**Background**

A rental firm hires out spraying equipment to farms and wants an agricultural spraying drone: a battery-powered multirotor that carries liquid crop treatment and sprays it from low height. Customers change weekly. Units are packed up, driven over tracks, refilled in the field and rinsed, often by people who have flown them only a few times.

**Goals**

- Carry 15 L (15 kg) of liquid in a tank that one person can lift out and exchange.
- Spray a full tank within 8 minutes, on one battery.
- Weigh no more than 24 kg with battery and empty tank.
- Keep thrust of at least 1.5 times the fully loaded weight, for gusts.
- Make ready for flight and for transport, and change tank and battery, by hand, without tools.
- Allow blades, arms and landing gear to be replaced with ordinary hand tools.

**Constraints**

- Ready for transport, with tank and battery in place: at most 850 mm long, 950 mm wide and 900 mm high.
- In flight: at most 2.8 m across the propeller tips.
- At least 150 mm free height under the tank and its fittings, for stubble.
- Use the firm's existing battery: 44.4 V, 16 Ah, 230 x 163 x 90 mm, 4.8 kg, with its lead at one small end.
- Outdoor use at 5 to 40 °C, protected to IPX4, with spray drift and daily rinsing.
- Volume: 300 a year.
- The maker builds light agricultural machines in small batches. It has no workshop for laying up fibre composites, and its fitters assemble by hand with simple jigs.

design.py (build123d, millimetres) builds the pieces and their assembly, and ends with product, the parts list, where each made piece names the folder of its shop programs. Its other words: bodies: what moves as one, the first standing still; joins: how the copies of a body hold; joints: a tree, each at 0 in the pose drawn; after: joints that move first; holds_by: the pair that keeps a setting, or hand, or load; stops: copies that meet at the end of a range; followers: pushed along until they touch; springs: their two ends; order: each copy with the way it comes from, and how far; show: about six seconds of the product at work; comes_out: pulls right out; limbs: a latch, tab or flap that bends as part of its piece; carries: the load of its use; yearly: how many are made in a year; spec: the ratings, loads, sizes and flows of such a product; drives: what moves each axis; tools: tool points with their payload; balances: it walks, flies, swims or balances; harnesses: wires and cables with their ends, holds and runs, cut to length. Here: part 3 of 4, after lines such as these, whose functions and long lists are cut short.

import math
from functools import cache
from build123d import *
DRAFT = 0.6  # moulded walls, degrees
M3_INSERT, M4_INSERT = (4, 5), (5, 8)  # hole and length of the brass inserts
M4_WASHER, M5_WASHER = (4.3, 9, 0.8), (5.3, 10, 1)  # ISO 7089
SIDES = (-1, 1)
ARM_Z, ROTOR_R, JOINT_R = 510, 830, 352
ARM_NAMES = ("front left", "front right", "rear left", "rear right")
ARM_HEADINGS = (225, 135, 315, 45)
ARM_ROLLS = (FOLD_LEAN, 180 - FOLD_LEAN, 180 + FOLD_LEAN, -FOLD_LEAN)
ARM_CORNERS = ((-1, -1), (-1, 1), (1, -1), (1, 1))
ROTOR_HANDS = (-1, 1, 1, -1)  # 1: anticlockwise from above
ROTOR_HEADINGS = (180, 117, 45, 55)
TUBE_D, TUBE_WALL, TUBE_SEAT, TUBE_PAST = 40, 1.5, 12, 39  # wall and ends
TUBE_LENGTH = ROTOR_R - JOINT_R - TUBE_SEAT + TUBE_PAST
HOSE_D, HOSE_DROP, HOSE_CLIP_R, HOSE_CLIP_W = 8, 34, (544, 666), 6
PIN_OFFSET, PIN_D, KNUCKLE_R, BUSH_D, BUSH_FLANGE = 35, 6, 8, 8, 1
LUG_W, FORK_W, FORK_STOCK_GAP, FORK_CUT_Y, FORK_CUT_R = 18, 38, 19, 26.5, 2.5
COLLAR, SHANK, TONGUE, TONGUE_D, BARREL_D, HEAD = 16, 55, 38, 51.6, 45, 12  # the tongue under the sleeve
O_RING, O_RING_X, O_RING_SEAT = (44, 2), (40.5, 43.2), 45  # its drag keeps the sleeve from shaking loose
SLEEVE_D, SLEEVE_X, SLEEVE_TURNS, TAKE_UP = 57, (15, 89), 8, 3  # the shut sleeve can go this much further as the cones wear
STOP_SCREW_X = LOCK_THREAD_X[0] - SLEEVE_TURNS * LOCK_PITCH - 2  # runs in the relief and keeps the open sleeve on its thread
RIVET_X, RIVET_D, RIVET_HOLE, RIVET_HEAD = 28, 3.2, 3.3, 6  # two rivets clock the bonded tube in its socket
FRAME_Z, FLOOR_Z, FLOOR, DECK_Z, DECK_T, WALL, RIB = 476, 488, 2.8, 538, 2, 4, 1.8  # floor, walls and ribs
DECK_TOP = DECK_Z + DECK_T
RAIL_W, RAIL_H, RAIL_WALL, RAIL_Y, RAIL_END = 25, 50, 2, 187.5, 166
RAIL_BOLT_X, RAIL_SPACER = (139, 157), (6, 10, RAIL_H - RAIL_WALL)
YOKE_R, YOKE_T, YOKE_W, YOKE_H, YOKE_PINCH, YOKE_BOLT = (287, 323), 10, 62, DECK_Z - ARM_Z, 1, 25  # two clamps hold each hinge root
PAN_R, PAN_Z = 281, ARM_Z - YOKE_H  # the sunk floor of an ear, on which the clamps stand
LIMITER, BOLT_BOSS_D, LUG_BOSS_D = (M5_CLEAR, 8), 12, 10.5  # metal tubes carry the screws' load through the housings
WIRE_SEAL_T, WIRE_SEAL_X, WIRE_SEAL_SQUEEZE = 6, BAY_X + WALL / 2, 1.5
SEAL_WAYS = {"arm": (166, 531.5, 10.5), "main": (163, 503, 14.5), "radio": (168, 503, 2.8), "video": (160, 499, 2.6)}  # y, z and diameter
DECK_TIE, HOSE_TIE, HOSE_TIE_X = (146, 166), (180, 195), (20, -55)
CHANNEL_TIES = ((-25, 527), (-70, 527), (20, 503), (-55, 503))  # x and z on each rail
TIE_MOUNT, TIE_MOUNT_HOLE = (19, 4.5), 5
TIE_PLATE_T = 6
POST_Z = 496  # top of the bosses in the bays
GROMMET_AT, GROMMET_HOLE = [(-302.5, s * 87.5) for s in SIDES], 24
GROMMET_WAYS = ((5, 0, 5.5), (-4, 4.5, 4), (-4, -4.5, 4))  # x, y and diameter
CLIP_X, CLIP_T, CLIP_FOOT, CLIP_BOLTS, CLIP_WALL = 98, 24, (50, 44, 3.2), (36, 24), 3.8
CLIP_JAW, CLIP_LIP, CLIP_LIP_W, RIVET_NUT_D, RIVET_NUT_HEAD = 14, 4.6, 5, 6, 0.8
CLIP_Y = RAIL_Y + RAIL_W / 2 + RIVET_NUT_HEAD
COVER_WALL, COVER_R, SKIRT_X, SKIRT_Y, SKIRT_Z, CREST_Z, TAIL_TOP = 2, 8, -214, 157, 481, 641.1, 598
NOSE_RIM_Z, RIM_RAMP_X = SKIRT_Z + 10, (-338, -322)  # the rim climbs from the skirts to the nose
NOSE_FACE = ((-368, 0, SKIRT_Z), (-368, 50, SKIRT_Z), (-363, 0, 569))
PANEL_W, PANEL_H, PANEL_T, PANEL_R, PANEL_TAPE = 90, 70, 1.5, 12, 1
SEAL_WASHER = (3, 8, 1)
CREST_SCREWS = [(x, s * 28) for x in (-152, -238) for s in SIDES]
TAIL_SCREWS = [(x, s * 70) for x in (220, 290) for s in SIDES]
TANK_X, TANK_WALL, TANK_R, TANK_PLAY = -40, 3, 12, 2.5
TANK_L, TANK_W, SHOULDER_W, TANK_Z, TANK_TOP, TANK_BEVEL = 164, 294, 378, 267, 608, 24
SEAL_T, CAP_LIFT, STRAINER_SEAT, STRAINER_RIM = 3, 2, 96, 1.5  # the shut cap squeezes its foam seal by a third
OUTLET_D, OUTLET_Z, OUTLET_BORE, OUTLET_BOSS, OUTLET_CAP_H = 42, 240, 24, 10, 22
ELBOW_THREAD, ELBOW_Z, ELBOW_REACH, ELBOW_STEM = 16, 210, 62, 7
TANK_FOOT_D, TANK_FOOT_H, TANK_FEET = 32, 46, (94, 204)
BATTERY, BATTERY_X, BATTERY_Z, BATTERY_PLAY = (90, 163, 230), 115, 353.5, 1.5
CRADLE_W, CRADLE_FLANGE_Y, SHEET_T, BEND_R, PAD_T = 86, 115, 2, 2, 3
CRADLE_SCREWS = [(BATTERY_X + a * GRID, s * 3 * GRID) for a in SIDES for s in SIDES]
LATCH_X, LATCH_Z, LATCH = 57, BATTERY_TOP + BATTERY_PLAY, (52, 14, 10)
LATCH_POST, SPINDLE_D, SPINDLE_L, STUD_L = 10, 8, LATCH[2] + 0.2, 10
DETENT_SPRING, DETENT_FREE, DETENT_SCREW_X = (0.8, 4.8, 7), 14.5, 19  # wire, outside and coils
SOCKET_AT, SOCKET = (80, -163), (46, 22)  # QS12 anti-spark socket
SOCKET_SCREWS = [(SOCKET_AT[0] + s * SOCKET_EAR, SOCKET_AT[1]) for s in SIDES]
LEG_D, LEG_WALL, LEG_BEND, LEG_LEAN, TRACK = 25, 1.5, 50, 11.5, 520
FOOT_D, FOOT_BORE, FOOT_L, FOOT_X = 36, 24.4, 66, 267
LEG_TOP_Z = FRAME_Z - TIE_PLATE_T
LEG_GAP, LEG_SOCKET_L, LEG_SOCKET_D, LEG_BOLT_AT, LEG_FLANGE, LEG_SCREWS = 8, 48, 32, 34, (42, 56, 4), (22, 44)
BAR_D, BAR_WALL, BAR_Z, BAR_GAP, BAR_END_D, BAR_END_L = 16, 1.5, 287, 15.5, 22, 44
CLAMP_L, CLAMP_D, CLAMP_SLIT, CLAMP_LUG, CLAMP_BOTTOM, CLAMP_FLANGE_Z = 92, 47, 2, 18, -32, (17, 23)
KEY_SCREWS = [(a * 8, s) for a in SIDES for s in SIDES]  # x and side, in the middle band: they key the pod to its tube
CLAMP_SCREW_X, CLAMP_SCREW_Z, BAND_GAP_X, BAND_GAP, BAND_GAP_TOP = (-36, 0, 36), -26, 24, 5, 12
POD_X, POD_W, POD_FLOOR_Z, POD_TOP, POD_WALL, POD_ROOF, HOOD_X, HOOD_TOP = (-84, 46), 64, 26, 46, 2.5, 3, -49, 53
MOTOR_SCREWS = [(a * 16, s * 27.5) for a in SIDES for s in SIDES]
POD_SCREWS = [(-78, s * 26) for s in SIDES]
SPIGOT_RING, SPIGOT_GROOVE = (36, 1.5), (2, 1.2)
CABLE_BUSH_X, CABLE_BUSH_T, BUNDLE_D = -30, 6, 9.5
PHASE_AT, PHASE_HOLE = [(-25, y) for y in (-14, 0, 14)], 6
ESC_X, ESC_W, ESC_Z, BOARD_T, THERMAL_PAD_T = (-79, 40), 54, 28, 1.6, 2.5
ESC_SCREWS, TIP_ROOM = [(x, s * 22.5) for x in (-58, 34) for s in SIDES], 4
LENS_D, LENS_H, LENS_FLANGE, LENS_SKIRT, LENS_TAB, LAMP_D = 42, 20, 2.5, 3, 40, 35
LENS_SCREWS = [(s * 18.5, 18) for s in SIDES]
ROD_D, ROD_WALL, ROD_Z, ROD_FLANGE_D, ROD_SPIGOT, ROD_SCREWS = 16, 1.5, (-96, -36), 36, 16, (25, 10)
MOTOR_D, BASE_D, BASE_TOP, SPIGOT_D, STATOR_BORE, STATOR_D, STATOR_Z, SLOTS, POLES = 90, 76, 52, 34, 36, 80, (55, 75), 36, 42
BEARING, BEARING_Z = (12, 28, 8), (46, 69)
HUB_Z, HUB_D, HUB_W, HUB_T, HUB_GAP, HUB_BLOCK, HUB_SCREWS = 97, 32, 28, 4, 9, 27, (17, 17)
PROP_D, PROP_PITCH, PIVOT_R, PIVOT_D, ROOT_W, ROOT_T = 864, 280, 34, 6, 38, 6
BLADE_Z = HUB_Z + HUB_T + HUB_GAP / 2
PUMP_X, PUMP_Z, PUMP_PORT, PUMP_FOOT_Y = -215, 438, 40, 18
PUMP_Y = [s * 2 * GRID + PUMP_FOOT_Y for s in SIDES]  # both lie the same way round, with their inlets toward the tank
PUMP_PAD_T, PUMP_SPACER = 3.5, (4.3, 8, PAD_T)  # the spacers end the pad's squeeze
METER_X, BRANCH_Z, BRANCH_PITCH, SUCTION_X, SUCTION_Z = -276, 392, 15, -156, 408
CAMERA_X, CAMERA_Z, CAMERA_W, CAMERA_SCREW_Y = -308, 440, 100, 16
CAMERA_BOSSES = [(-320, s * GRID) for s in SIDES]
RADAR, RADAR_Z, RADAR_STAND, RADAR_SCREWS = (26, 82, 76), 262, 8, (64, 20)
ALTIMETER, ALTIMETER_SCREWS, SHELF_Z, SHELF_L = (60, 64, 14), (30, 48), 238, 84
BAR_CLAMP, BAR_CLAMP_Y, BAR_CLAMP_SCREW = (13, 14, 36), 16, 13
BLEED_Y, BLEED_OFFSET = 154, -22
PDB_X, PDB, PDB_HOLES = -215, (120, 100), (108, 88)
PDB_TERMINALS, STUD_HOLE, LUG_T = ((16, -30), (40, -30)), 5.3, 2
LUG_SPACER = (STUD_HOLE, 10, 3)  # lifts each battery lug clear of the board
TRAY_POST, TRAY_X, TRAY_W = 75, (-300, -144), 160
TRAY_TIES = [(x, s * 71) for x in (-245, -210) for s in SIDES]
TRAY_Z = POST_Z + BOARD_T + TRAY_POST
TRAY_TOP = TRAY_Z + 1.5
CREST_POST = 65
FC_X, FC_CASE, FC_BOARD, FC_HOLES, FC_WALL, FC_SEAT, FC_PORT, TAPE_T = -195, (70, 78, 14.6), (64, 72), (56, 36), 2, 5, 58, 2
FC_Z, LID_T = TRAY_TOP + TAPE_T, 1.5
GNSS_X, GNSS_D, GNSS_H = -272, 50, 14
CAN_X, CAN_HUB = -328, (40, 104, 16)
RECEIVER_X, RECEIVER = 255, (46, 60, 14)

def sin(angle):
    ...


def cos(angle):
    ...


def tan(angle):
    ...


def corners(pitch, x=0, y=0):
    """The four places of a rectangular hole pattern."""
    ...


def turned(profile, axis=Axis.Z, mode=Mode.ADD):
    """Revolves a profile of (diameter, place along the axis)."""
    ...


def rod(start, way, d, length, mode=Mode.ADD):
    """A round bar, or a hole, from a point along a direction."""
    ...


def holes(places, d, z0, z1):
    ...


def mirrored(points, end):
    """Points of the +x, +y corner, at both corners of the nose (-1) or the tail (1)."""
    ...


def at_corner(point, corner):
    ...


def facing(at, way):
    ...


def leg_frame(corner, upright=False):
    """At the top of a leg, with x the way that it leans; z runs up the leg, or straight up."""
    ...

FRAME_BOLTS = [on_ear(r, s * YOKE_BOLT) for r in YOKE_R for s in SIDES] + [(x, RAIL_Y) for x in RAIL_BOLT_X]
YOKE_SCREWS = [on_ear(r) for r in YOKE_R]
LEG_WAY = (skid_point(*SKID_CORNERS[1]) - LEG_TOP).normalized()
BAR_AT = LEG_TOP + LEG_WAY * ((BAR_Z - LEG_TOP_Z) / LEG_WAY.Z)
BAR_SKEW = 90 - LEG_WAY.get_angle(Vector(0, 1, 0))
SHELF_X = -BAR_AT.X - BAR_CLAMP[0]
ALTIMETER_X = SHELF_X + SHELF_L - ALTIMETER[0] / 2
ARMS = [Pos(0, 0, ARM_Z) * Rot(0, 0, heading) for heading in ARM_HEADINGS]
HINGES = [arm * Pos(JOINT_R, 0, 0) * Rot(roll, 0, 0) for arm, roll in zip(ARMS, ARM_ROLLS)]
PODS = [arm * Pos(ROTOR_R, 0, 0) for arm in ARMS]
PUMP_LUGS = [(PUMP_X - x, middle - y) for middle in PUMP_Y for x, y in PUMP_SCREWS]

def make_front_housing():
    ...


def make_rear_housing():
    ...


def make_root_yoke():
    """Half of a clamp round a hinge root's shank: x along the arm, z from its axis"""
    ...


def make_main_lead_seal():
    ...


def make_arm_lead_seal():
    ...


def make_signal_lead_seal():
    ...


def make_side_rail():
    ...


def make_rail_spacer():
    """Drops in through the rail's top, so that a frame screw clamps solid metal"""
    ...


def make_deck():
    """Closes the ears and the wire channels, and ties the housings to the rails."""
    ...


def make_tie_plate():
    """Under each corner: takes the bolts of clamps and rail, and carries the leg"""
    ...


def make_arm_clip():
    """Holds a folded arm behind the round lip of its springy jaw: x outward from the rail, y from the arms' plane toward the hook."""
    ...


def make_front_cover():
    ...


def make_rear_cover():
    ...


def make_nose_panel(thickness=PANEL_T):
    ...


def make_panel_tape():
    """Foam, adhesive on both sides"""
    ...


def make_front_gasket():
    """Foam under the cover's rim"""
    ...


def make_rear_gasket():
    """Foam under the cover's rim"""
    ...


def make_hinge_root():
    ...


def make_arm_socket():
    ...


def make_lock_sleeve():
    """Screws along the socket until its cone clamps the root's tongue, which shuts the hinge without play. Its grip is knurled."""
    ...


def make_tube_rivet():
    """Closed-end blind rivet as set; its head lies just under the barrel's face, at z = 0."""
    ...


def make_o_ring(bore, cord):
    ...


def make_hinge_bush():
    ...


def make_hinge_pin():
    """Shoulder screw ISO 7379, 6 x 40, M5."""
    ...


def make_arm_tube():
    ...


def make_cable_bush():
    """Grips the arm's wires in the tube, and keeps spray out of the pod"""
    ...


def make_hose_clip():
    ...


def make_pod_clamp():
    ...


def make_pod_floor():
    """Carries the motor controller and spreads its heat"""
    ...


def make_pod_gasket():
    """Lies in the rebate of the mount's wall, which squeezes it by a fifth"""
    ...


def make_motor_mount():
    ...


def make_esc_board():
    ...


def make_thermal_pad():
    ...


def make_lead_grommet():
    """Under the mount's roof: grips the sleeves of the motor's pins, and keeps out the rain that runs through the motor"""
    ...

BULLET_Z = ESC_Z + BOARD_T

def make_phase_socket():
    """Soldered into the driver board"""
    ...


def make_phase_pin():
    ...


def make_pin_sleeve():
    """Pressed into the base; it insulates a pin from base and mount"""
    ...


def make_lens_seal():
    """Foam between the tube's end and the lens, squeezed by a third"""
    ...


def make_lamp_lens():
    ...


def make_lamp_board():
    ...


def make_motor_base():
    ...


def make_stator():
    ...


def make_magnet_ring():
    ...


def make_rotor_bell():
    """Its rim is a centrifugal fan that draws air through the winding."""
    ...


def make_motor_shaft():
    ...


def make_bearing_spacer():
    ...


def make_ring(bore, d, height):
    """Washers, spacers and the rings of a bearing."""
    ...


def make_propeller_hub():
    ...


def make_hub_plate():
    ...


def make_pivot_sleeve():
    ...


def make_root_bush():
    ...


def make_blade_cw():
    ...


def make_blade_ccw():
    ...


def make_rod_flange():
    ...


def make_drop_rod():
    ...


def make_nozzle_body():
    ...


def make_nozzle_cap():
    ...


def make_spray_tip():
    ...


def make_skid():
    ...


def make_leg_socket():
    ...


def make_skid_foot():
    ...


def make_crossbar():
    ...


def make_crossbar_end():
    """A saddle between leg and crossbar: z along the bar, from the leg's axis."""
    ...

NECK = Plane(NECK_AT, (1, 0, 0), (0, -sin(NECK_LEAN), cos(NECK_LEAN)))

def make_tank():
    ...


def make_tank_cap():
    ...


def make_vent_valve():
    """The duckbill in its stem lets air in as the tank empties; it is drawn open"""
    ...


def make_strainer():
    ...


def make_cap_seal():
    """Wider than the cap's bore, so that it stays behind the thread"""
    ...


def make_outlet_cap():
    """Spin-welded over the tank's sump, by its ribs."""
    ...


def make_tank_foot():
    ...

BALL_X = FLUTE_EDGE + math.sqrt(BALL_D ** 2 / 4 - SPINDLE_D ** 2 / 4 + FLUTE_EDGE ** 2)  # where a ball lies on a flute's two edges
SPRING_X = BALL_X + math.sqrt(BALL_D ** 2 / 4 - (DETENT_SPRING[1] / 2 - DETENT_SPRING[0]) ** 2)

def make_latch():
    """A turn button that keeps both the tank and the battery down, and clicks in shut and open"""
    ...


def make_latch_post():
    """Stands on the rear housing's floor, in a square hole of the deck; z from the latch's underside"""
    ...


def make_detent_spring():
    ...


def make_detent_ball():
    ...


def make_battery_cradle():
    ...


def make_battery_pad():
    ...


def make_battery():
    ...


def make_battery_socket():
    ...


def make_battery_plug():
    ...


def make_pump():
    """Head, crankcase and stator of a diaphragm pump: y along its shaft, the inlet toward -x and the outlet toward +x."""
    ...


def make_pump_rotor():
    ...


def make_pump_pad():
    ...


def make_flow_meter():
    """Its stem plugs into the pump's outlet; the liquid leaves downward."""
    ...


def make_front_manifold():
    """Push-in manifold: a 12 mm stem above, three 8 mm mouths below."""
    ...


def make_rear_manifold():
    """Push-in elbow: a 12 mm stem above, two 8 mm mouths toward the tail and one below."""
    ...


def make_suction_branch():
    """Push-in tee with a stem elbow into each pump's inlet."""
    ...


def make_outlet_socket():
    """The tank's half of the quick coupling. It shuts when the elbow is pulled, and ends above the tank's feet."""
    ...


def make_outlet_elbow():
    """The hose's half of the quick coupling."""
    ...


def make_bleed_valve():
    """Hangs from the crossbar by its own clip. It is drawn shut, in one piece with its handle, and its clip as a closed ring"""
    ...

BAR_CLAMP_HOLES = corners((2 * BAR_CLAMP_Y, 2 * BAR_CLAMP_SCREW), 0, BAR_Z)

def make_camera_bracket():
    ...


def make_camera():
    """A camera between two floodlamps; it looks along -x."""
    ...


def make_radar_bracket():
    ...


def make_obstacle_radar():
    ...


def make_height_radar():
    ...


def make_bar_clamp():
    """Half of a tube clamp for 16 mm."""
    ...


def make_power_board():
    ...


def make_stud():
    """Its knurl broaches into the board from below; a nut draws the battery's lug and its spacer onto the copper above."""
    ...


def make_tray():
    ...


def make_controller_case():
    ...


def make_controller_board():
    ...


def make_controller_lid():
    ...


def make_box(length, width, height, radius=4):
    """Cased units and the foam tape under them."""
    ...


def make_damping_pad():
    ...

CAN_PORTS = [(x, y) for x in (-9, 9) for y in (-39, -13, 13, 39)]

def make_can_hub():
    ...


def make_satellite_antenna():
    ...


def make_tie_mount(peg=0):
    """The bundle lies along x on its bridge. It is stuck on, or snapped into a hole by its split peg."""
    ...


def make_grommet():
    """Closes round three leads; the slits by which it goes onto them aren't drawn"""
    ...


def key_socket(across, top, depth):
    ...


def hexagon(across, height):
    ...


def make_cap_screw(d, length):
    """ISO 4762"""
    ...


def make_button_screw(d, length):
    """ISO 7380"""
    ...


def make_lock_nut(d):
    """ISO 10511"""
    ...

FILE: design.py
@cache
def make_standoff(d, length):
    """Hexagon spacer, with a stud below and a tapped hole above."""
    with BuildPart() as part:
        hexagon({3: 5.5, 4: 8}[d], length)
        rod((0, 0, 0), (0, 0, -1), d, 2 * d)
        holes([(0, 0)], d, length - 10, length)
    return part.part


@cache
def make_insert(d):
    hole, length = {3: M3_INSERT, 4: M4_INSERT}[d]
    with BuildPart() as part:
        turned([(d, 0), (hole, 0), (hole, -length), (d, -length)])
    return part.part


def make_rivet_nut():
    """M4, as set in the rail's wall."""
    d, wall = RIVET_NUT_D, -RAIL_WALL
    with BuildPart() as part:
        turned([(4, RIVET_NUT_HEAD), (9, RIVET_NUT_HEAD), (9, 0), (d, 0), (d, wall), (8, wall), (8, wall - 1), (d, wall - 1.5), (d, -8), (4, -8)])
    return part.part


@cache
def make_set_screw(d, length):
    """ISO 4026"""
    with BuildPart() as part:
        turned([(0, 0), (d, 0), (d, 0.12 * d - length), (0.76 * d, -length), (0, -length)])
        key_socket(d / 2, 0, 0.39 * length)
    return part.part


# Where the copies stand

FLIP = Rot(180, 0, 0)
PINS = [hinge * facing((0, PIN_OFFSET, 0), (0, 0, cos(roll))) for hinge, roll in zip(HINGES, ARM_ROLLS)]  # heads up
ROTORS = [Pos(pod.position) * Rot(0, 0, heading) for pod, heading in zip(PODS, ROTOR_HEADINGS)]
BLADES = [[rotor * Rot(0, 0, turn) * Pos(PIVOT_R, 0, BLADE_Z) for turn in (0, 180)] for rotor in ROTORS]
ALL_BLADES = [blade for pair in BLADES for blade in pair]
NOZZLES = [Pos(pod.position) * Rot(0, 0, -90 * side) for pod, (_, side) in zip(PODS, ARM_CORNERS)]
LENSES = [pod * Plane.YZ.offset(CLAMP_L / 2).location for pod in PODS]
CLIPS = [Plane((-end * CLIP_X, side * CLIP_Y, ARM_Z), (0, side, 0), (-end * side, 0, 0)).location for end, side in ARM_CORNERS]
TIE_PLATES = [Plane((0, 0, FRAME_Z - TIE_PLATE_T * (end == side)), (end, 0, 0), (0, 0, end * side)).location for end, side in ARM_CORNERS]
LEGS = [leg_frame(corner) for corner in ARM_CORNERS]
FRAME_SCREWS = [Pos(end * x, side * y, DECK_TOP) for end, side in ARM_CORNERS for x, y in FRAME_BOLTS]
LEG_SCREW_SEATS = [leg_frame(corner, True) * Pos(x, y, -LEG_FLANGE[2]) * FLIP for corner in ARM_CORNERS for x, y in corners(LEG_SCREWS)]
BAR_ENDS = [Plane(at_corner(BAR_AT, corner), -at_corner(LEG_WAY, (corner[0], 0)), (0, -corner[1], 0)).location for corner in ARM_CORNERS]
PUMPS = [Pos(PUMP_X, y, PUMP_Z) * Rot(0, 0, 180) for y in PUMP_Y]
SUCTION_Y = sum(PUMP_Y) / 2
YOKES = [[arm * Pos(r, 0, 0) * Rot(turn, 0, 0) for arm in ARMS for r in YOKE_R] for turn in (180, 0)]  # lower and upper
RIVETS = [arm * facing((JOINT_R + RIVET_X, 0, s * BARREL_D / 2), (0, 0, s)) for arm in ARMS for s in SIDES]
WIRE_SEALS = [Plane((end * WIRE_SEAL_X, 0, 0), (0, side, 0), (side, 0, 0)).location for end, side in ARM_CORNERS]
DETENTS = [facing((LATCH_X, 0, LATCH_Z + LATCH[2] / 2), (s, 0, 0)) for s in SIDES]
RAIL_MOUNTS = [Plane((x, s * (RAIL_Y - RAIL_W / 2), z), (1, 0, 0), (0, -s, 0)).location for s in SIDES for x, z in CHANNEL_TIES]
HOSE_MOUNTS = [Pos(x, s * y, z) * FLIP for s in SIDES for x, y, z in ((*HOSE_TIE, LEG_TOP_Z), *[(x, RAIL_Y, FLOOR_Z) for x in HOSE_TIE_X])]
TANK = Pos(TANK_X, 0, 0)
FILLER = TANK * NECK.location
CAP = FILLER * Pos(0, 0, CAP_LIFT)
COVER_SCREWS = [Pos(x, y, z) for places, z in ((CREST_SCREWS, CREST_Z), (TAIL_SCREWS, TAIL_TOP)) for x, y in places]
NOSE_LEAN = Vector(NOSE_FACE[2]) - Vector(NOSE_FACE[0])
PANEL = Plane(Vector(NOSE_FACE[0]) + NOSE_LEAN * ((NOSE_RIM_Z - SKIRT_Z) / NOSE_LEAN.Z), (0, -1, 0), Vector(0, -1, 0).cross(NOSE_LEAN)).location
CLIP_SEAT = CLIP_FOOT[2] + ((CLIP_FOOT[0] - CLIP_BOLTS[0]) / 2 + 3.5) * tan(DRAFT)
LEG_BOLT_SEAT = LEG_SOCKET_D / 2 + (LEG_SOCKET_L - LEG_BOLT_AT + 3.5) * tan(DRAFT)
BAR_BOLT_SEAT = LEG_D / 2 / cos(BAR_SKEW) + 4.75 * tan(BAR_SKEW)
LUG_Z = POST_Z + BOARD_T + LUG_SPACER[2]
FC_BOARD_Z = FC_Z + FC_SEAT
FC_SPACER = FC_CASE[2] - FC_SEAT - BOARD_T
RADAR_BACK = SHELF_X - SHEET_T

if __name__ == "__main__":
    side_rail, root_yoke, tie_plate, arm_clip = make_side_rail(), make_root_yoke(), make_tie_plate(), make_arm_clip()
    hinge_root, arm_socket, lock_sleeve, hinge_bush, hinge_pin = make_hinge_root(), make_arm_socket(), make_lock_sleeve(), make_hinge_bush(), make_hinge_pin()
    arm_tube, hose_clip, pod_clamp, pod_floor, motor_mount = make_arm_tube(), make_hose_clip(), make_pod_clamp(), make_pod_floor(), make_motor_mount()
    esc_board, thermal_pad, lamp_lens, lamp_board = make_esc_board(), make_thermal_pad(), make_lamp_lens(), make_lamp_board()
    motor_base, stator, magnet_ring, rotor_bell, motor_shaft = make_motor_base(), make_stator(), make_magnet_ring(), make_rotor_bell(), make_motor_shaft()
    propeller_hub, hub_plate, blade_cw, blade_ccw = make_propeller_hub(), make_hub_plate(), make_blade_cw(), make_blade_ccw()
    rod_flange, drop_rod, nozzle_body, nozzle_cap, spray_tip = make_rod_flange(), make_drop_rod(), make_nozzle_body(), make_nozzle_cap(), make_spray_tip()
    skid, leg_socket, skid_foot, crossbar, crossbar_end = make_skid(), make_leg_socket(), make_skid_foot(), make_crossbar(), make_crossbar_end()
    pump, pump_rotor, pump_pad, flow_meter, tank_foot, bar_clamp, grommet = make_pump(), make_pump_rotor(), make_pump_pad(), make_flow_meter(), make_tank_foot(), make_bar_clamp(), make_grommet()
    o_ring, spigot_ring, lead_grommet, pod_gasket, stud = make_o_ring(O_RING[0] + 0.6, O_RING[1]), make_o_ring(*SPIGOT_RING), make_lead_grommet(), make_pod_gasket(), make_stud()
    phase_socket, phase_pin, pin_sleeve, bleed_valve, signal_seal = make_phase_socket(), make_phase_pin(), make_pin_sleeve(), make_bleed_valve(), make_signal_lead_seal()
    tube_rivet, rivet_nut, cable_bush, tie_mount, pegged_mount = make_tube_rivet(), make_rivet_nut(), make_cable_bush(), make_tie_mount(), make_tie_mount(peg=6)

    assembly = Compound(children=[
        Location() * make_front_housing(),  # Front housing-1
        Location() * make_rear_housing(),  # Rear housing-1
        *[Pos(x, y, POST_Z) * make_insert(3) for x, y in corners(PDB_HOLES, PDB_X) + TAIL_SCREWS],  # Post insert
        *[Pos(x, y, FRAME_Z) * FLIP * make_insert(4) for x, y in PUMP_LUGS + CAMERA_BOSSES + CRADLE_SCREWS],  # Lug insert
        *[Pos(x, y, FRAME_Z) * make_ring(*LIMITER, PAN_Z - FRAME_Z) for end in SIDES for x, y in mirrored(FRAME_BOLTS[:4] + YOKE_SCREWS, end)],  # Short limiter
        *[Pos(x, y, FRAME_Z) * make_ring(*LIMITER, FLOOR_Z - FRAME_Z) for x, y in mirrored(FRAME_BOLTS[4:], -1) + mirrored(FRAME_BOLTS[4:], 1) + [(LATCH_X, 0)]],  # Long limiter
        *[Pos(x, y, FLOOR_Z) * grommet for x, y in GROMMET_AT],  # Grommet
        *[Pos(0, side * RAIL_Y, FLOOR_Z + RAIL_H / 2) * Rot(0, 0, 90 - 90 * side) * side_rail for side in SIDES],  # Side rail
        *[Pos(end * x, side * RAIL_Y, FLOOR_Z + RAIL_WALL) * make_rail_spacer() for end, side in ARM_CORNERS for x in RAIL_BOLT_X],  # Rail spacer
        *[hinge * hinge_root for hinge in HINGES],  # Hinge root
        *[place * root_yoke for row in YOKES for place in row],  # Root yoke
        *[place * Pos(0, 0, ARM_Z - LEG_TOP_Z) * make_cap_screw(5, 18) for place in YOKES[0]],  # Plate screw
        *[place * Pos(0, 0, DECK_TOP - ARM_Z) * make_cap_screw(5, 14) for place in YOKES[1][::2]],  # Clocking screw
        *[place * Pos(0, 0, DECK_TOP - ARM_Z) * make_cap_screw(5, 8) for place in YOKES[1][1::2]],  # Yoke screw
        WIRE_SEALS[0] * make_main_lead_seal(),  # Main lead seal-1
        WIRE_SEALS[2] * make_arm_lead_seal(),  # Arm lead seal-1
        *[place * signal_seal for place in WIRE_SEALS[1::2]],  # Signal lead seal
        Pos(0, 0, DECK_Z) * make_deck(),  # Deck-1
        *[place * tie_plate for place in TIE_PLATES],  # Tie plate

        *[place * make_ring(*M5_WASHER) for place in FRAME_SCREWS],  # Frame washer
        *[place * Pos(0, 0, M5_WASHER[2]) * make_cap_screw(5, 70) for place in FRAME_SCREWS],  # Frame screw
        *[place * arm_clip for place in CLIPS],  # Arm clip
        *[place * facing((CLIP_SEAT, y, z), (1, 0, 0)) * make_cap_screw(4, 14) for place in CLIPS for z, y in corners(CLIP_BOLTS)],  # Clip screw
        *[place * facing((-RIVET_NUT_HEAD, y, z), (1, 0, 0)) * rivet_nut for place in CLIPS for z, y in corners(CLIP_BOLTS)],  # Rivet nut
        Location() * make_front_cover(),  # Front cover-1
        PANEL * make_panel_tape(),  # Panel tape-1
        PANEL * Pos(0, 0, PANEL_TAPE) * make_nose_panel(),  # Nose panel-1
        Location() * make_rear_cover(),  # Rear cover-1
        Pos(0, 0, DECK_TOP) * make_front_gasket(),  # Front gasket-1
        Pos(0, 0, DECK_TOP) * make_rear_gasket(),  # Rear gasket-1
        *[Pos(x, y, TRAY_TOP) * make_standoff(3, CREST_POST) for x, y in CREST_SCREWS],  # Crest standoff
        *[Pos(x, y, TRAY_Z) * FLIP * make_lock_nut(3) for x, y in CREST_SCREWS],  # Crest nut
        *[Pos(x, y, POST_Z) * make_standoff(3, TAIL_TOP - COVER_WALL - POST_Z) for x, y in TAIL_SCREWS],  # Tail standoff
        *[place * make_ring(*SEAL_WASHER) for place in COVER_SCREWS],  # Sealing washer
        *[place * Pos(0, 0, 0.8 * SEAL_WASHER[2]) * make_button_screw(3, 8) for place in COVER_SCREWS],  # Cover screw

        *[hinge * arm_socket for hinge in HINGES],  # Arm socket
        *[hinge * facing((0, PIN_OFFSET, s * LUG_W / 2), (0, 0, s)) * hinge_bush for hinge in HINGES for s in SIDES],  # Hinge bush
        *[pin * Pos(0, 0, FORK_W / 2 + 2) * hinge_pin for pin in PINS],  # Hinge pin
        *[pin * Pos(0, 0, FORK_W / 2) * make_ring(6.4, 12, 2) for pin in PINS],  # Hinge washer
        *[pin * Pos(0, 0, -FORK_W / 2) * FLIP * make_lock_nut(5) for pin in PINS],  # Hinge nut
        *[hinge * facing((sum(O_RING_X) / 2, 0, 0), (1, 0, 0)) * o_ring for hinge in HINGES],  # Sleeve ring
        *[hinge * lock_sleeve for hinge in HINGES],  # Lock sleeve
        *[hinge * facing((STOP_SCREW_X, SLEEVE_D / 2, 0), (0, 1, 0)) * make_set_screw(4, 6) for hinge in HINGES],  # Sleeve stop screw
        *[pod * arm_tube for pod in PODS],  # Arm tube
        *[place * tube_rivet for place in RIVETS],  # Tube rivet
        *[pod * Plane.YZ.offset(CABLE_BUSH_X).location * cable_bush for pod in PODS],  # Cable bush
        *[arm * Plane.YZ.offset(r).location * hose_clip for arm in ARMS for r in HOSE_CLIP_R],  # Hose clip
        *[pod * pod_clamp for pod in PODS],  # Pod clamp
        *[pod * facing((x, CLAMP_LUG / 2, CLAMP_SCREW_Z), (0, 1, 0)) * make_cap_screw(4, 18) for pod in PODS for x in CLAMP_SCREW_X],  # Clamp screw
        *[pod * facing((x, s * CLAMP_D / 2, 0), (0, s, 0)) * make_button_screw(4, 6) for pod in PODS for x, s in KEY_SCREWS],  # Key screw
        *[pod * Pos(0, 0, CLAMP_FLANGE_Z[1]) * pod_floor for pod in PODS],  # Pod floor
        *[pod * thermal_pad for pod in PODS],  # Thermal pad
        *[pod * Pos(x, y, POD_FLOOR_Z) * make_ring(3.2, 6, ESC_Z - POD_FLOOR_Z) for pod in PODS for x, y in ESC_SCREWS],  # Board spacer
        *[pod * Pos(0, 0, ESC_Z) * esc_board for pod in PODS],  # Motor driver board
        *[pod * Pos(x, y, ESC_Z + BOARD_T) * make_button_screw(3, 8) for pod in PODS for x, y in ESC_SCREWS],  # Board screw
        *[pod * Pos(x, y, BULLET_Z) * phase_socket for pod in PODS for x, y in PHASE_AT],  # Phase socket
        *[pod * Pos(0, 0, POD_FLOOR_Z) * pod_gasket for pod in PODS],  # Pod gasket
        *[pod * motor_mount for pod in PODS],  # Motor mount
        *[pod * Pos(0, 0, POD_TOP - SPIGOT_GROOVE[1] / 2) * spigot_ring for pod in PODS],  # Spigot ring
        *[pod * Pos(0, 0, POD_TOP - POD_ROOF - PAD_T) * lead_grommet for pod in PODS],  # Lead grommet
        *[pod * Pos(x, y, CLAMP_FLANGE_Z[1]) * FLIP * make_cap_screw(3, 10) for pod in PODS for x, y in POD_SCREWS],  # Floor screw
        *[pod * Pos(x, y, CLAMP_FLANGE_Z[0]) * FLIP * make_cap_screw(4, 35) for pod in PODS for x, y in MOTOR_SCREWS],  # Motor screw
        *[pod * motor_base for pod in PODS],  # Motor base
        *[pod * Pos(x, y, 0) * phase_pin for pod in PODS for x, y in PHASE_AT],  # Phase pin
        *[pod * Pos(x, y, BASE_TOP) * pin_sleeve for pod in PODS for x, y in PHASE_AT],  # Pin sleeve
        *[pod * stator for pod in PODS],  # Motor stator
        *[pod * Pos(0, 0, z) * make_ring(17.7, BEARING[1], BEARING[2]) for pod in PODS for z in BEARING_Z],  # Bearing outer ring
        *[pod * Pos(0, 0, z) * make_ring(BEARING[0], 17.1, BEARING[2]) for pod in PODS for z in BEARING_Z],  # Bearing inner ring
        *[rotor * Pos(0, 0, BEARING_Z[0] + BEARING[2]) * make_bearing_spacer() for rotor in ROTORS],  # Bearing spacer
        *[rotor * motor_shaft for rotor in ROTORS],  # Motor shaft
        *[rotor * Pos(0, 0, BEARING_Z[0] - 1.2) * make_ring(5.3, 15, 1.2) for rotor in ROTORS],  # Shaft washer
        *[rotor * Pos(0, 0, BEARING_Z[0] - 1.2) * FLIP * make_button_screw(5, 10) for rotor in ROTORS],  # Shaft screw with thread lock
        *[rotor * magnet_ring for rotor in ROTORS],  # Motor rotor
        *[rotor * rotor_bell for rotor in ROTORS],  # Rotor bell
        *[rotor * Pos(0, 0, HUB_Z) * propeller_hub for rotor in ROTORS],  # Propeller hub
        *[rotor * Pos(0, 0, HUB_Z + HUB_T + HUB_GAP) * hub_plate for rotor in ROTORS],  # Hub plate
        *[rotor * Pos(x, y, HUB_Z + 2 * HUB_T + HUB_GAP) * make_button_screw(4, 25) for rotor in ROTORS for x, y in corners(HUB_SCREWS)],  # Hub screw
        *[place * blade_cw for pair, hand in zip(BLADES, ROTOR_HANDS) if hand < 0 for place in pair],  # Blade CW
        *[place * blade_ccw for pair, hand in zip(BLADES, ROTOR_HANDS) if hand > 0 for place in pair],  # Blade CCW
        *[place * Pos(0, 0, -ROOT_T / 2) * make_root_bush() for place in ALL_BLADES],  # Root bush
        *[place * Pos(0, 0, -HUB_GAP / 2) * make_pivot_sleeve() for place in ALL_BLADES],  # Pivot sleeve
        *[place * Pos(0, 0, z) * make_ring(10.2, 24, (HUB_GAP - ROOT_T) / 2) for place in ALL_BLADES for z in (-HUB_GAP / 2, ROOT_T / 2)],  # Blade washer
        *[place * Pos(0, 0, HUB_GAP / 2 + HUB_T) * make_button_screw(6, 25) for place in ALL_BLADES],  # Blade bolt
        *[place * Pos(0, 0, -HUB_GAP / 2 - HUB_T) * FLIP * make_lock_nut(6) for place in ALL_BLADES],  # Blade nut
        *[pod * Plane.YZ.offset(TUBE_PAST - 1).location * make_lens_seal() for pod in PODS],  # Lens seal
        *[place * lamp_lens for place in LENSES],  # Lamp lens
        *[place * Pos(0, 0, -BOARD_T) * lamp_board for place in LENSES[:2]],  # Red lamp board
        *[place * Pos(0, 0, -BOARD_T) * lamp_board for place in LENSES[2:]],  # Green lamp board
        *[place * Pos(x, y, LENS_FLANGE) * make_button_screw(3, 8) for place in LENSES for x, y in LENS_SCREWS],  # Lens screw
        *[pod * rod_flange for pod in PODS],  # Rod flange
        *[pod * Pos(x, y, ROD_Z[1]) * FLIP * make_cap_screw(3, 10) for pod in PODS for x, y in corners(ROD_SCREWS)],  # Flange screw
        *[pod * Pos(0, 0, ROD_Z[0]) * drop_rod for pod in PODS],  # Drop rod
        *[place * nozzle_body for place in NOZZLES],  # Nozzle body
        *[place * spray_tip for place in NOZZLES],  # Spray tip
        *[place * nozzle_cap for place in NOZZLES],  # Nozzle cap

        *[Rot(0, 0, turn) * skid for turn in (180, 0)],  # Skid
        *[Pos(end * FOOT_X, side * TRACK / 2, FOOT_D / 2) * skid_foot for end, side in ARM_CORNERS],  # Skid foot
        *[leg * leg_socket for leg in LEGS],  # Leg socket
        *[leg * facing((LEG_BOLT_SEAT, 0, -LEG_BOLT_AT), (1, 0, 0)) * make_button_screw(4, 40) for leg in LEGS],  # Leg bolt
        *[leg * facing((-LEG_BOLT_SEAT, 0, -LEG_BOLT_AT), (-1, 0, 0)) * make_lock_nut(4) for leg in LEGS],  # Leg nut
        *[place * make_ring(*M4_WASHER) for place in LEG_SCREW_SEATS],  # Leg washer
        *[place * Pos(0, 0, M4_WASHER[2]) * make_cap_screw(4, 10) for place in LEG_SCREW_SEATS],  # Leg screw
        *[place * Pos(0, 0, BAR_GAP) * crossbar for place in BAR_ENDS[::2]],  # Crossbar
        *[place * Pos(0, 0, BAR_GAP) * make_ring(5, BAR_D - 2 * BAR_WALL - 0.2, 12) for place in BAR_ENDS],  # Tube nut
        *[place * crossbar_end for place in BAR_ENDS],  # Crossbar end
        *[place * Pos(0, 0, -BAR_BOLT_SEAT) * FLIP * make_button_screw(5, 40) for place in BAR_ENDS],  # Crossbar screw

        TANK * make_tank(),  # Tank-1
        *[TANK * Pos(x, y, TANK_Z) * tank_foot for x, y in corners(TANK_FEET)],  # Tank foot
        FILLER * Pos(0, 0, -STRAINER_RIM) * make_strainer(),  # Strainer-1
        CAP * Pos(0, 0, -SEAL_T) * make_cap_seal(),  # Cap seal-1
        CAP * make_tank_cap(),  # Tank cap-1
        CAP * make_vent_valve(),  # Vent valve-1
        TANK * Pos(0, 0, OUTLET_Z) * FLIP * make_outlet_cap(),  # Outlet cap-1
        TANK * Pos(0, 0, ELBOW_Z) * make_outlet_socket(),  # Outlet socket-1
        TANK * Pos(0, 0, ELBOW_Z) * make_outlet_elbow(),  # Outlet elbow-1
        Pos(BATTERY_X, 0, 0) * Rot(0, 0, 90) * make_battery_cradle(),  # Battery cradle-1
        *[Pos(x, y, FRAME_Z - SHEET_T) * FLIP * make_cap_screw(4, 10) for x, y in CRADLE_SCREWS + CAMERA_BOSSES],  # Bracket screw
        Pos(BATTERY_X, 0, BATTERY_Z - PAD_T) * make_battery_pad(),  # Battery pad-1
        Pos(BATTERY_X, 0, BATTERY_Z) * make_battery(),  # Battery-1
        Pos(*SOCKET_AT, DECK_TOP) * make_battery_socket(),  # Power socket-1
        Pos(*SOCKET_AT, DECK_TOP) * make_battery_plug(),  # Power plug-1
        *[Pos(x, y, DECK_TOP + 3) * make_cap_screw(3, 10) for x, y in SOCKET_SCREWS],  # Socket screw
        *[Pos(x, y, DECK_Z) * FLIP * make_lock_nut(3) for x, y in SOCKET_SCREWS],  # Socket nut
        Pos(LATCH_X, 0, LATCH_Z) * make_latch_post(),  # Latch post-1
        *[Pos(LATCH_X, 0, z) * make_ring(*M5_WASHER) for z in (FRAME_Z - M5_WASHER[2], LATCH_Z + SPINDLE_L)],  # Latch washer
        Pos(LATCH_X, 0, FRAME_Z - M5_WASHER[2]) * FLIP * make_cap_screw(5, 22),  # Post screw-1
        Pos(LATCH_X, 0, LATCH_Z) * make_latch(),  # Latch-1
        Pos(LATCH_X, 0, LATCH_Z + SPINDLE_L + M5_WASHER[2]) * make_lock_nut(5),  # Latch nut-1
        *[place * Pos(0, 0, BALL_X) * make_detent_ball() for place in DETENTS],  # Detent ball
        *[place * Pos(0, 0, SPRING_X) * make_detent_spring() for place in DETENTS],  # Detent spring
        *[place * Pos(0, 0, DETENT_SCREW_X + 6) * make_set_screw(6, 6) for place in DETENTS],  # Detent screw

        *[place * pump for place in PUMPS],  # Pump
        *[place * pump_rotor for place in PUMPS],  # Pump motor bell
        *[place * Pos(0, 0, FRAME_Z - PAD_T - PUMP_Z) * pump_pad for place in PUMPS],  # Pump pad
        *[Pos(x, y, FRAME_Z - PAD_T) * make_ring(*PUMP_SPACER) for x, y in PUMP_LUGS],  # Pump spacer
        *[Pos(x, y, FRAME_Z - PAD_T - 3) * FLIP * make_cap_screw(4, 14) for x, y in PUMP_LUGS],  # Pump screw
        Pos(SUCTION_X, SUCTION_Y, PUMP_Z) * make_suction_branch(),  # Suction branch-1
        *[Pos(METER_X, y, PUMP_Z) * flow_meter for y in PUMP_Y],  # Flow meter
        Pos(METER_X, PUMP_Y[0], BRANCH_Z) * make_rear_manifold(),  # Rear manifold-1
        Pos(METER_X, PUMP_Y[1], BRANCH_Z) * make_front_manifold(),  # Front manifold-1
        *[Pos(-BAR_AT.X, side * BLEED_Y, BAR_Z) * bleed_valve for side in SIDES],  # Bleed valve
        Location() * make_camera_bracket(),  # Camera bracket-1
        Pos(CAMERA_X, 0, CAMERA_Z) * make_camera(),  # Camera-1
        *[facing((CAMERA_X + SHEET_T, s * CAMERA_SCREW_Y, CAMERA_Z), (1, 0, 0)) * make_button_screw(3, 8) for s in SIDES],  # Camera screw
        Location() * make_radar_bracket(),  # Radar bracket-1
        *[Pos(-BAR_AT.X, s * BAR_CLAMP_Y, BAR_Z) * Rot(0, 0, turn) * bar_clamp for turn in (0, 180) for s in SIDES],  # Bar clamp
        *[facing((RADAR_BACK, y, z), (-1, 0, 0)) * make_cap_screw(4, 35) for y, z in BAR_CLAMP_HOLES],  # Bar clamp screw
        *[facing((SHELF_X + 2 * BAR_CLAMP[0], y, z), (1, 0, 0)) * make_lock_nut(4) for y, z in BAR_CLAMP_HOLES],  # Bar clamp nut
        Pos(RADAR_BACK, 0, RADAR_Z) * make_obstacle_radar(),  # Obstacle radar-1
        *[facing((SHELF_X, y, z), (1, 0, 0)) * make_button_screw(3, 8) for y, z in corners(RADAR_SCREWS, 0, RADAR_Z)],  # Radar screw
        Pos(ALTIMETER_X, 0, SHELF_Z) * make_height_radar(),  # Height radar-1
        *[Pos(x, y, SHELF_Z + SHEET_T) * make_button_screw(3, 8) for x, y in corners(ALTIMETER_SCREWS, ALTIMETER_X)],  # Shelf screw

        Pos(PDB_X, 0, POST_Z) * make_power_board(),  # Power board-1
        *[Pos(PDB_X + x, y, POST_Z) * stud for x, y in PDB_TERMINALS],  # Terminal stud
        *[Pos(PDB_X + x, y, POST_Z + BOARD_T) * make_ring(*LUG_SPACER) for x, y in PDB_TERMINALS],  # Lug spacer
        *[Pos(PDB_X + x, y, LUG_Z + LUG_T) * make_lock_nut(5) for x, y in PDB_TERMINALS],  # Terminal nut
        *[Pos(x, y, POST_Z + BOARD_T) * make_standoff(3, TRAY_POST) for x, y in corners(PDB_HOLES, PDB_X)],  # Tray standoff
        Pos(0, 0, TRAY_Z) * make_tray(),  # Tray-1
        *[Pos(x, y, TRAY_TOP) * make_button_screw(3, 8) for x, y in corners(PDB_HOLES, PDB_X)],  # Tray screw
        Pos(FC_X, 0, TRAY_TOP) * make_damping_pad(),  # Damping pad-1
        Pos(FC_X, 0, FC_Z) * make_controller_case(),  # Controller case-1
        Pos(FC_X, 0, FC_BOARD_Z) * make_controller_board(),  # Flight controller board-1
        *[Pos(x, y, FC_BOARD_Z + BOARD_T) * make_ring(3.2, 6, FC_SPACER) for x, y in corners(FC_HOLES, FC_X)],  # Lid spacer
        Pos(FC_X, 0, FC_Z + FC_CASE[2]) * make_controller_lid(),  # Controller lid-1
        *[Pos(x, y, FC_Z + FC_CASE[2] + LID_T) * make_button_screw(3, 16) for x, y in corners(FC_HOLES, FC_X)],  # Lid screw
        Pos(GNSS_X, 0, TRAY_TOP) * make_satellite_antenna(),  # Satellite antenna-1
        *[place * pegged_mount for place in RAIL_MOUNTS],  # Cable tie mount
        *[place * tie_mount for place in HOSE_MOUNTS],  # Hose tie mount
        Pos(CAN_X, 0, FLOOR_Z) * make_can_hub(),  # CAN hub-1
        Pos(RECEIVER_X, 0, FLOOR_Z) * make_box(*RECEIVER),  # Receiver-1
    ])


# The product

NYLON, BLADE_PLASTIC, ALLOY, SHEET_ALLOY, SECTION_ALLOY = "PA6-GF30", "PPS-GF40", "aluminium 6061-T6", "aluminium 5052-H32", "aluminium 6063-T6"
BLACK, ORANGE, WHITE, ANODISED, BRIGHT, RUBBER = "#1b1d21 plastic", "#e8890f plastic", "#e9e7df plastic", "black anodised", "aluminium", "black rubber"
ABOVE, BELOW, AHEAD, BEHIND = (0, 0, 1), (0, 0, -1), (-1, 0, 0), (1, 0, 0)
FOUR = range(4)
MOTOR = "frameless brushless outrunner motor kit 8020, 110 rpm/V, 50 V, sensorless"
PUMP = "diaphragm pump 5 L/min with brushless motor 48 V 60 W and its sensorless driver"
NOZZLE = "spray nozzle with anti-drip valve, quarter-turn cap and flat-fan tip 110-015, 8 mm push-in"
COUPLING = "elbow quick coupling with filter, seals and shut-off, M16 x 1.5 to 12 mm hose"
SEALED_BEARING = "ball bearing 6001-2RS, stainless, greased"
BULLET = "gold bullet pin 4 mm, 100 A peak, in a PTFE feed-through sleeve"
WITH_LOCK_NUT = ("Socket screw", "Bar clamp screw")  # as the bolts are; every other screw is locked in its thread
TANK_LIFT, BATTERY_LIFT, PLUG_PULL = 460, 300, 20  # until each is free
PARKED = (10, 10, 0, 0)  # stowed blades point back along their arm, turned this far to clear the tank; all then measures 732 x 845 x 779


def made(folder, material, finish, **more):
    return {"folder": folder, "material": material, "finish": finish, **more}


def bought(name, material, finish, grams, **more):
    return {"bought": name, "material": material, "finish": finish, "grams": grams, **more}


def standard(name, finish="stainless steel"):
    return {"bought": name, "finish": finish}


def thread(male, d, pitch, start, end):
    return {"male": male, "d": d, "pitch": pitch, "from": tuple(start), "to": tuple(end)}


def standoff(d, length):
    pitch = {3: 0.5, 4: 0.7}[d]
    return bought(f"hexagon spacer M{d} x {length:g}, male-female", ALLOY, BRIGHT, round(d * d * length / 125, 1),
                  threads=[thread(True, d, pitch, (0, 0, 0), (0, 0, -2 * d)), thread(False, d, pitch, (0, 0, length), (0, 0, length - 10))])


def copies(name, count, first=0):
    return [f"{name}-{first + n + 1}" for n in range(count)]


def of(k, **counts):
    """The copies that belong to the k-th arm, blade or pump; each keyword is a piece and how many of it one has."""
    return [copy for name, count in counts.items() for copy in copies(name.replace("_", " "), count, k * count)]


def way(place, x=0, y=0, z=0):
    return tuple((place * Pos(x, y, z)).position - place.position)


def spot(place, x=0, y=0, z=0):
    return tuple((place * Pos(x, y, z)).position)


def put(what, source=None, travel=40, **more):
    return {"put": [what] if isinstance(what, str) else what, **({"from": source, "travel": travel} if source else {}), **more}


def group(name, *steps):
    return {"group": name, "steps": list(steps)}


def taken_out(body, at, travel, **more):
    return {"name": body, "type": "slide", "on": "frame", "moves": body, "at": at, "axis": ABOVE, "range": [0, travel], "loose": True, **more}


def blade_copy(n):
    hand = ROTOR_HANDS[n // 2]
    return f"Blade {'CCW' if hand > 0 else 'CW'}-{2 * ROTOR_HANDS[:n // 2].count(hand) + n % 2 + 1}"


def lamp_copy(k):
    return f"{'Green' if k // 2 else 'Red'} lamp board-{k % 2 + 1}"


BLADE_NAMES = [f"{arm} blade {letter}" for arm in ARM_NAMES for letter in "ab"]
PUMP_NAMES, DETENT_NAMES = ("left pump", "right pump"), ("front detent", "rear detent")


def arm_steps(k):
    """Builds the motor, the pod and the arm aside, and pins the arm to its root."""
    name, pod, pin = ARM_NAMES[k], PODS[k], PINS[k]
    out, inward, side = way(pod, x=1), way(pod, x=-1), way(pod, y=1)
    bearings = [[f"Bearing outer ring-{2 * k + n}", f"Bearing inner ring-{2 * k + n}"] for n in (1, 2)]
    return [
        group(f"{name} bell", put(of(k, Rotor_bell=1)), put(of(k, Motor_shaft=1), ABOVE, 60), put(of(k, Motor_rotor=1), BELOW)),
        group(f"{name} motor", put(of(k, Motor_base=1)), put(bearings[0], BELOW, 20), put(of(k, Bearing_spacer=1), ABOVE), put(bearings[1], ABOVE, 20),
              *[put(of(n, Phase_pin=1, Pin_sleeve=1), ABOVE, 25) for n in range(3 * k, 3 * k + 3)], put(of(k, Motor_stator=1), ABOVE),
              put(f"@{name} bell", ABOVE), put(of(k, Shaft_washer=1), BELOW, 10), put(of(k, Shaft_screw_with_thread_lock=1), BELOW, 20)),
        group(f"{name} mount", put(of(k, Motor_mount=1)), put(of(k, Lead_grommet=1), BELOW, 25), put(of(k, Pod_gasket=1), BELOW, 5), put(of(k, Spigot_ring=1), ABOVE, 15)),
        group(f"{name} driver", put(of(k, Motor_driver_board=1)), put(of(k, Phase_socket=3), ABOVE, 20)),
        group(f"{name} drive", put(of(k, Pod_floor=1)), put(of(k, Thermal_pad=1, Board_spacer=4), ABOVE, 10), put(f"@{name} driver", ABOVE, 15), put(of(k, Board_screw=4), ABOVE, 30),
              put(f"@{name} mount", ABOVE, 30), put(of(k, Floor_screw=2), BELOW, 20), put(f"@{name} motor", ABOVE, 25)),
        group(f"{name} lamp", put(of(k, Lamp_lens=1)), put(lamp_copy(k), inward, 15)),
        group(f"{name} arm", put(of(k, Arm_tube=1)), put(of(k, Arm_socket=1), inward, 85), *[put(rivet, (0, 0, s), 10) for rivet, s in zip(of(k, Tube_rivet=2), SIDES)],
              *[put(bush, way(HINGES[k], z=s), 25) for bush, s in zip(of(k, Hinge_bush=2), SIDES)],
              put(of(k, Sleeve_ring=1), out, TUBE_LENGTH), put(of(k, Lock_sleeve=1), out, TUBE_LENGTH + 5), put(of(k, Sleeve_stop_screw=1), way(HINGES[k], y=1), 25),
              *[put(clip, out, 330) for clip in of(k, Hose_clip=2)],
              put(of(k, Pod_clamp=1), out, 95), put(of(k, Cable_bush=1), out, 80),
              put(of(k, Key_screw=4)[::2], way(pod, y=-1), 15), put(of(k, Key_screw=4)[1::2] + of(k, Clamp_screw=3), side, 45),
              put(f"@{name} drive", ABOVE, 20), put(of(k, Motor_screw=4), BELOW, 90), put(of(k, Lens_seal=1), out, 15), put(f"@{name} lamp", out, 15), put(of(k, Lens_screw=2), out, 30)),
        put(f"@{name} arm", out, 55), put(of(k, Hinge_washer=1), way(pin, z=1), 20), put(of(k, Hinge_pin=1), way(pin, z=1), 60), put(of(k, Hinge_nut=1), way(pin, z=-1), 20)]


def nozzle_steps(k):
    return [put(of(k, **{piece: count}), BELOW, 30) for piece, count in (("Rod_flange", 1), ("Flange_screw", 4), ("Drop_rod", 1))] + [
        put(of(k, Nozzle_body=1, Spray_tip=1, Nozzle_cap=1), BELOW, 30)]


def propeller_steps(k):
    washers = of(k, Blade_washer=4)
    blades = [put(f"@{BLADE_NAMES[n]}", ABOVE, 35) for n in (2 * k, 2 * k + 1)]
    return [*[group(BLADE_NAMES[n], put(of(n, Root_bush=1)), put(blade_copy(n), ABOVE, 15)) for n in (2 * k, 2 * k + 1)],
            group(f"{ARM_NAMES[k]} propeller", put(of(k, Propeller_hub=1)), put(washers[::2], ABOVE, 15), *blades, put(washers[1::2], ABOVE, 15),
                  put(of(k, Pivot_sleeve=2), ABOVE, 15), put(of(k, Hub_plate=1), ABOVE, 15), put(of(k, Blade_bolt=2), ABOVE), put(of(k, Blade_nut=2), BELOW, 15)),
            put(f"@{ARM_NAMES[k]} propeller", ABOVE, 20), put(of(k, Hub_screw=4), ABOVE)]


def rail_steps(n):
    """One rail with its two arm clips."""
    out, inward = (0, SIDES[n], 0), (0, -SIDES[n], 0)
    both = lambda **counts: of(n, **counts) + of(n + 2, **counts)
    return [group(f"rail {n + 1}", put(of(n, Side_rail=1)), put(both(Rivet_nut=4), out, 10), put(both(Arm_clip=1), out, 10), put(both(Clip_screw=4), out, 20),
                  put(of(n, Cable_tie_mount=4), inward, 15)),
            put(f"@rail {n + 1}", ABOVE, 200)]


def housing_steps(n):
    """The n-th housing's limiters, lower yokes and tie plates."""
    return [put(of(n, Short_limiter=12) + copies("Long limiter", 4 + n, 4 * n), BELOW, 15), put(of(n, Root_yoke=4), ABOVE, 60),
            put(of(n, Tie_plate=2), BELOW), put(of(n, Plate_screw=4), BELOW, 20)]


def skid_group(n):
    steps = [put(of(n, Skid=1))]
    for k in (n, n + 2):
        steps += [put(of(k, Skid_foot=1), along=f"Skid-{n + 1}"), put(of(k, Leg_socket=1), way(LEGS[k], z=1), 50), put(of(k, Leg_bolt=1), way(LEGS[k], x=1), 45), put(of(k, Leg_nut=1), way(LEGS[k], x=-1), 15)]
    return group(f"skid {n + 1}", *steps)


def crossbar_group(n):
    ends = [put(of(k, **{piece: 1}), way(BAR_ENDS[k], z=-1)) for piece in ("Tube_nut", "Crossbar_end") for k in (2 * n, 2 * n + 1)]
    return group(f"crossbar {n + 1}", put(of(n, Crossbar=1)), *([] if n else [put(valve, (0, s, 0), 50) for valve, s in zip(copies("Bleed valve", 2), SIDES)]), *ends)


def stowed(k):
    """What must be set before the k-th arm folds: the rotor parked, its blades together, the sleeve run off the tongue."""
    end, side = ARM_CORNERS[k]
    park = (ARM_HEADINGS[k] + 90 + end * side * PARKED[k] - ROTOR_HEADINGS[k]) % 360
    return {f"{ARM_NAMES[k]} rotor": park, BLADE_NAMES[2 * k]: 90, BLADE_NAMES[2 * k + 1]: -90, f"{ARM_NAMES[k]} sleeve": 360 * SLEEVE_TURNS}


def flight(turns, front, rear):
    """Rotors and pumps, each after so many turns."""
    return {**{f"{name} rotor": 360 * turns * hand for name, hand in zip(ARM_NAMES, ROTOR_HANDS)}, "right pump": 360 * front, "left pump": 360 * rear}


ALL_STOWED = {joint: value + flight(6, 0, 0).get(joint, 0) for k in FOUR for joint, value in stowed(k).items()}


# Wiring and hoses
#
# 44.4 V; 110 A in hover at 39 kg and 120 A at 42 kg, 160 A at the motors' rating, 320 A for seconds: battery with its fuse, anti-spark plug (pulled, it cuts everything), main lead, power board.
#   4 x 40 A, 80 A for seconds: XT90, arm lead, motor driver, three bullet pins (46 A, 92 A for seconds), motor. No brake and no encoder: the driver finds the rotor's place from its shunts.
#   2 x 1.4 A: 4 A fuse, XT30, pump lead, pump with its own driver.
# 12 V, 0.4 A from a regulator of its own on the power board: the flight controller. The hub's regulator backs it up through a diode.
# 12 V, 0.9 A from the hub's regulator, over a 1.5 A fuse: the CAN hub with camera, both radars, both flow meters and the pumps' throttles.
#   The camera's signal goes by coax to the radio link.
# 12 V, 30 mA from each motor driver: the lamp of its pod.
# 5 V, 0.5 A from the flight controller: satellite antenna with its compass, and radio link. Its four throttle lines run in the arm leads, each to an optocoupler.

HUB_PORTS = [(CAN_X + x, y, FLOOR_Z + CAN_HUB[2]) for x, y in CAN_PORTS]
BRAID_D = BUNDLE_D + 1.5
FC, PDB_COPY = "Flight controller board-1", "Power board-1"
SEAL_COPIES = ("Main lead seal-1", "Signal lead seal-1", "Arm lead seal-1", "Signal lead seal-2")
BAY_OPEN, UNDER_NOSE, HOSES_ON = "@controller", "Radar screw-1", "Nozzle cap-4"  # the steps after which they are laid


def port(board, ref, **more):
    return {"board": board, "ref": ref, **more}


def unit_end(on, by, at, out, **more):
    return {"on": on, "by": by, "at": at, "out": out, **more}


def hub(n):
    return unit_end("CAN hub-1", "JST GH 4", HUB_PORTS[n], ABOVE, row=BEHIND, keyed="numbered sleeve")


def tie(copy, at, along):
    return {"tie": copy, "at": at, "along": along}


def mounted(use, n, d, along=AHEAD):
    """A tie on the n-th mount for cables or hoses, round a bundle d across."""
    return tie(f"{use} tie mount-{n + 1}", spot({"Cable": RAIL_MOUNTS, "Hose": HOSE_MOUNTS}[use][n], z=TIE_MOUNT[1] + d / 2 + 0.2), along)


def sealed(k, lead, along):
    """Where a lead passes the foam seal of the k-th corner."""
    return {"by": SEAL_COPIES[k], "at": spot(WIRE_SEALS[k], *SEAL_WAYS[lead][:2]), "along": along, "after": SEAL_COPIES[k]}


def in_grommet(n, slot):
    """Where a lead climbs through the n-th grommet."""
    (x, y), (dx, dy, _) = GROMMET_AT[n], GROMMET_WAYS[slot]
    return {"by": f"Grommet-{n + 1}", "at": (x + dx, y + dy, FLOOR_Z - FLOOR / 2), "along": ABOVE, "after": f"Grommet-{n + 1}"}

def cores(a, b, size, amps, *rows):
    """Wires between two ends; each row is net, pin, pin and colour."""
    return [[net, f"{a}.{pin_a}", f"{b}.{pin_b}", f"{size} {colour} silicone", amps] for net, pin_a, pin_b, colour in rows]


def harness(name, after, ends, runs, holds=None, **more):
    return {"name": name, "after": after, "ends": ends, "holds": holds or {}, "runs": runs, **more}


def arm_lead(k):
    """Power and throttle run inside the tube, in a loose spiral that pays out as the arm folds."""
    pod, (rear, side), driver = PODS[k], ARM_CORNERS[k], f"Motor driver board-{k + 1}"
    pinned = {"after": f"Hinge nut-{k + 1}"}
    holds = {"bush": {"by": f"Cable bush-{k + 1}", "at": spot(pod, CABLE_BUSH_X + CABLE_BUSH_T / 2), "along": way(pod, x=-1)},
             "tray": {**tie("Tray-1", (*TRAY_TIES[k], TRAY_Z - BRAID_D / 2), (0, -side, 0)), **pinned}}
    trunk = ["bush", 678 if rear > 0 else 805, *[spot(pod, -70 - 31 * n, 12.5 * cos(90 * n), 12.5 * sin(90 * n)) for n in range(13)], spot(HINGES[k], -20), spot(HINGES[k], -COLLAR - SHANK)]
    if rear > 0:
        holds["deck"] = {**tie("Deck-1", (DECK_TIE[0], side * DECK_TIE[1], SEAL_WAYS["arm"][1]), AHEAD), **pinned}
        holds |= {f"rail {n}": {**mounted("Cable", 4 * (k - 2) + n, BRAID_D), **pinned} for n in (0, 1)}
        holds |= {"rear seal": sealed(k, "arm", AHEAD), "front seal": sealed(k - 2, "arm", AHEAD)}
        trunk += [(172, side * 174, 522), "deck", DECK_TIE[0] - WIRE_SEAL_X, "rear seal", 165, (SOCKET_AT[0], side * 152.5, 524), "rail 0", 46, "rail 1", 60, "front seal", 150, (-160, side * 155, 526), (-190, side * 120, 540), "tray"]
    else:
        trunk += [(-170, side * 160, 500), (-190, side * 122, 500), (-270, side * 125, 510), (-262, side * 115, 555), "tray"]
    plugs = {"keyed": "numbered sleeve", "fitted_in_place": True, **pinned}
    return harness(f"{ARM_NAMES[k]} arm lead", f"@{ARM_NAMES[k]} driver",
                   {"supply": port(driver, "J1", out=BELOW), "throttle": port(driver, "J2", out=BELOW),
                    "power": port(PDB_COPY, f"J{3 + k}", **plugs), "signal": port(FC, ("J2", "J6", "J3", "J7")[k], **plugs)},
                   [["supply", 65, "bush"], ["throttle", 60, "bush"], {"via": trunk, "cover": "braid"}, ["tray", 65, "power"],
                    {"via": ["tray", 105, (TRAY_TIES[k][0] + 14, side * 95, TRAY_Z + 4), "signal"], "cover": "twisted"}], holds,
                   wires=cores("power", "supply", "AWG10", 40, ("VBAT", 2, 1, "red"), ("GND", 1, 2, "black"))
                   + cores("signal", "throttle", "AWG26", 0.01, (f"PWM{k + 1}>PWM", 1, 1, "white"), ("GND>PWM_RETURN", 2, 2, "black")))


def lamp_lead(k):
    return harness(f"{ARM_NAMES[k]} lamp lead", f"@{ARM_NAMES[k]} driver", {"pads": port(f"Motor driver board-{k + 1}", "J3", out=BELOW), "lamp": port(lamp_copy(k), "J1", out=way(PODS[k], x=-1))},
                   [["pads", 60, "lamp"]], wires=cores("pads", "lamp", "AWG26", 0.03, ("+12V", 1, 1, "red"), ("GND", 2, 2, "black")))


def pump_lead(n):
    grommet = in_grommet(n, 0)
    x, y, _ = grommet["at"]
    ends = {"pump": unit_end(f"Pump-{n + 1}", "lead", spot(PUMPS[n], 27, 39), AHEAD), "meter": unit_end(f"Flow meter-{n + 1}", "lead", (METER_X, PUMP_Y[n], PUMP_Z + 13), ABOVE),
            "power": port(PDB_COPY, f"J{7 + n}", keyed="numbered sleeve"), "hub": hub(4 + 3 * n)}
    holds = {"below": {"at": (x, y, FRAME_Z - 6), "along": ABOVE}, "grommet": grommet, "above": {"at": (x, y, FLOOR_Z + 20), "along": ABOVE}}
    return harness(f"{PUMP_NAMES[n]} lead", UNDER_NOSE, ends, [{"via": run, "cover": "sleeve"} for run in (
        ["pump", (70, 85)[n], "below"], ["meter", (54, 34)[n], "below"], ["below", 16.7, "grommet", 21.5, "above"], ["above", 95, "power"], ["above", 80, "hub"])], holds,
        wires=cores("power", "pump", "AWG20", 1.4, (f"PUMP{n + 1}", 2, 1, "red"), ("GND", 1, 2, "black")) + cores("hub", "pump", "AWG26", 0.01, (f"THROTTLE{n + 1}", 2, 3, "white"))
        + cores("hub", "meter", "AWG26", 0.02, ("+12V", 1, 1, "red"), (f"FLOW{n + 1}", 3, 2, "yellow"), ("GND", 4, 3, "black")))
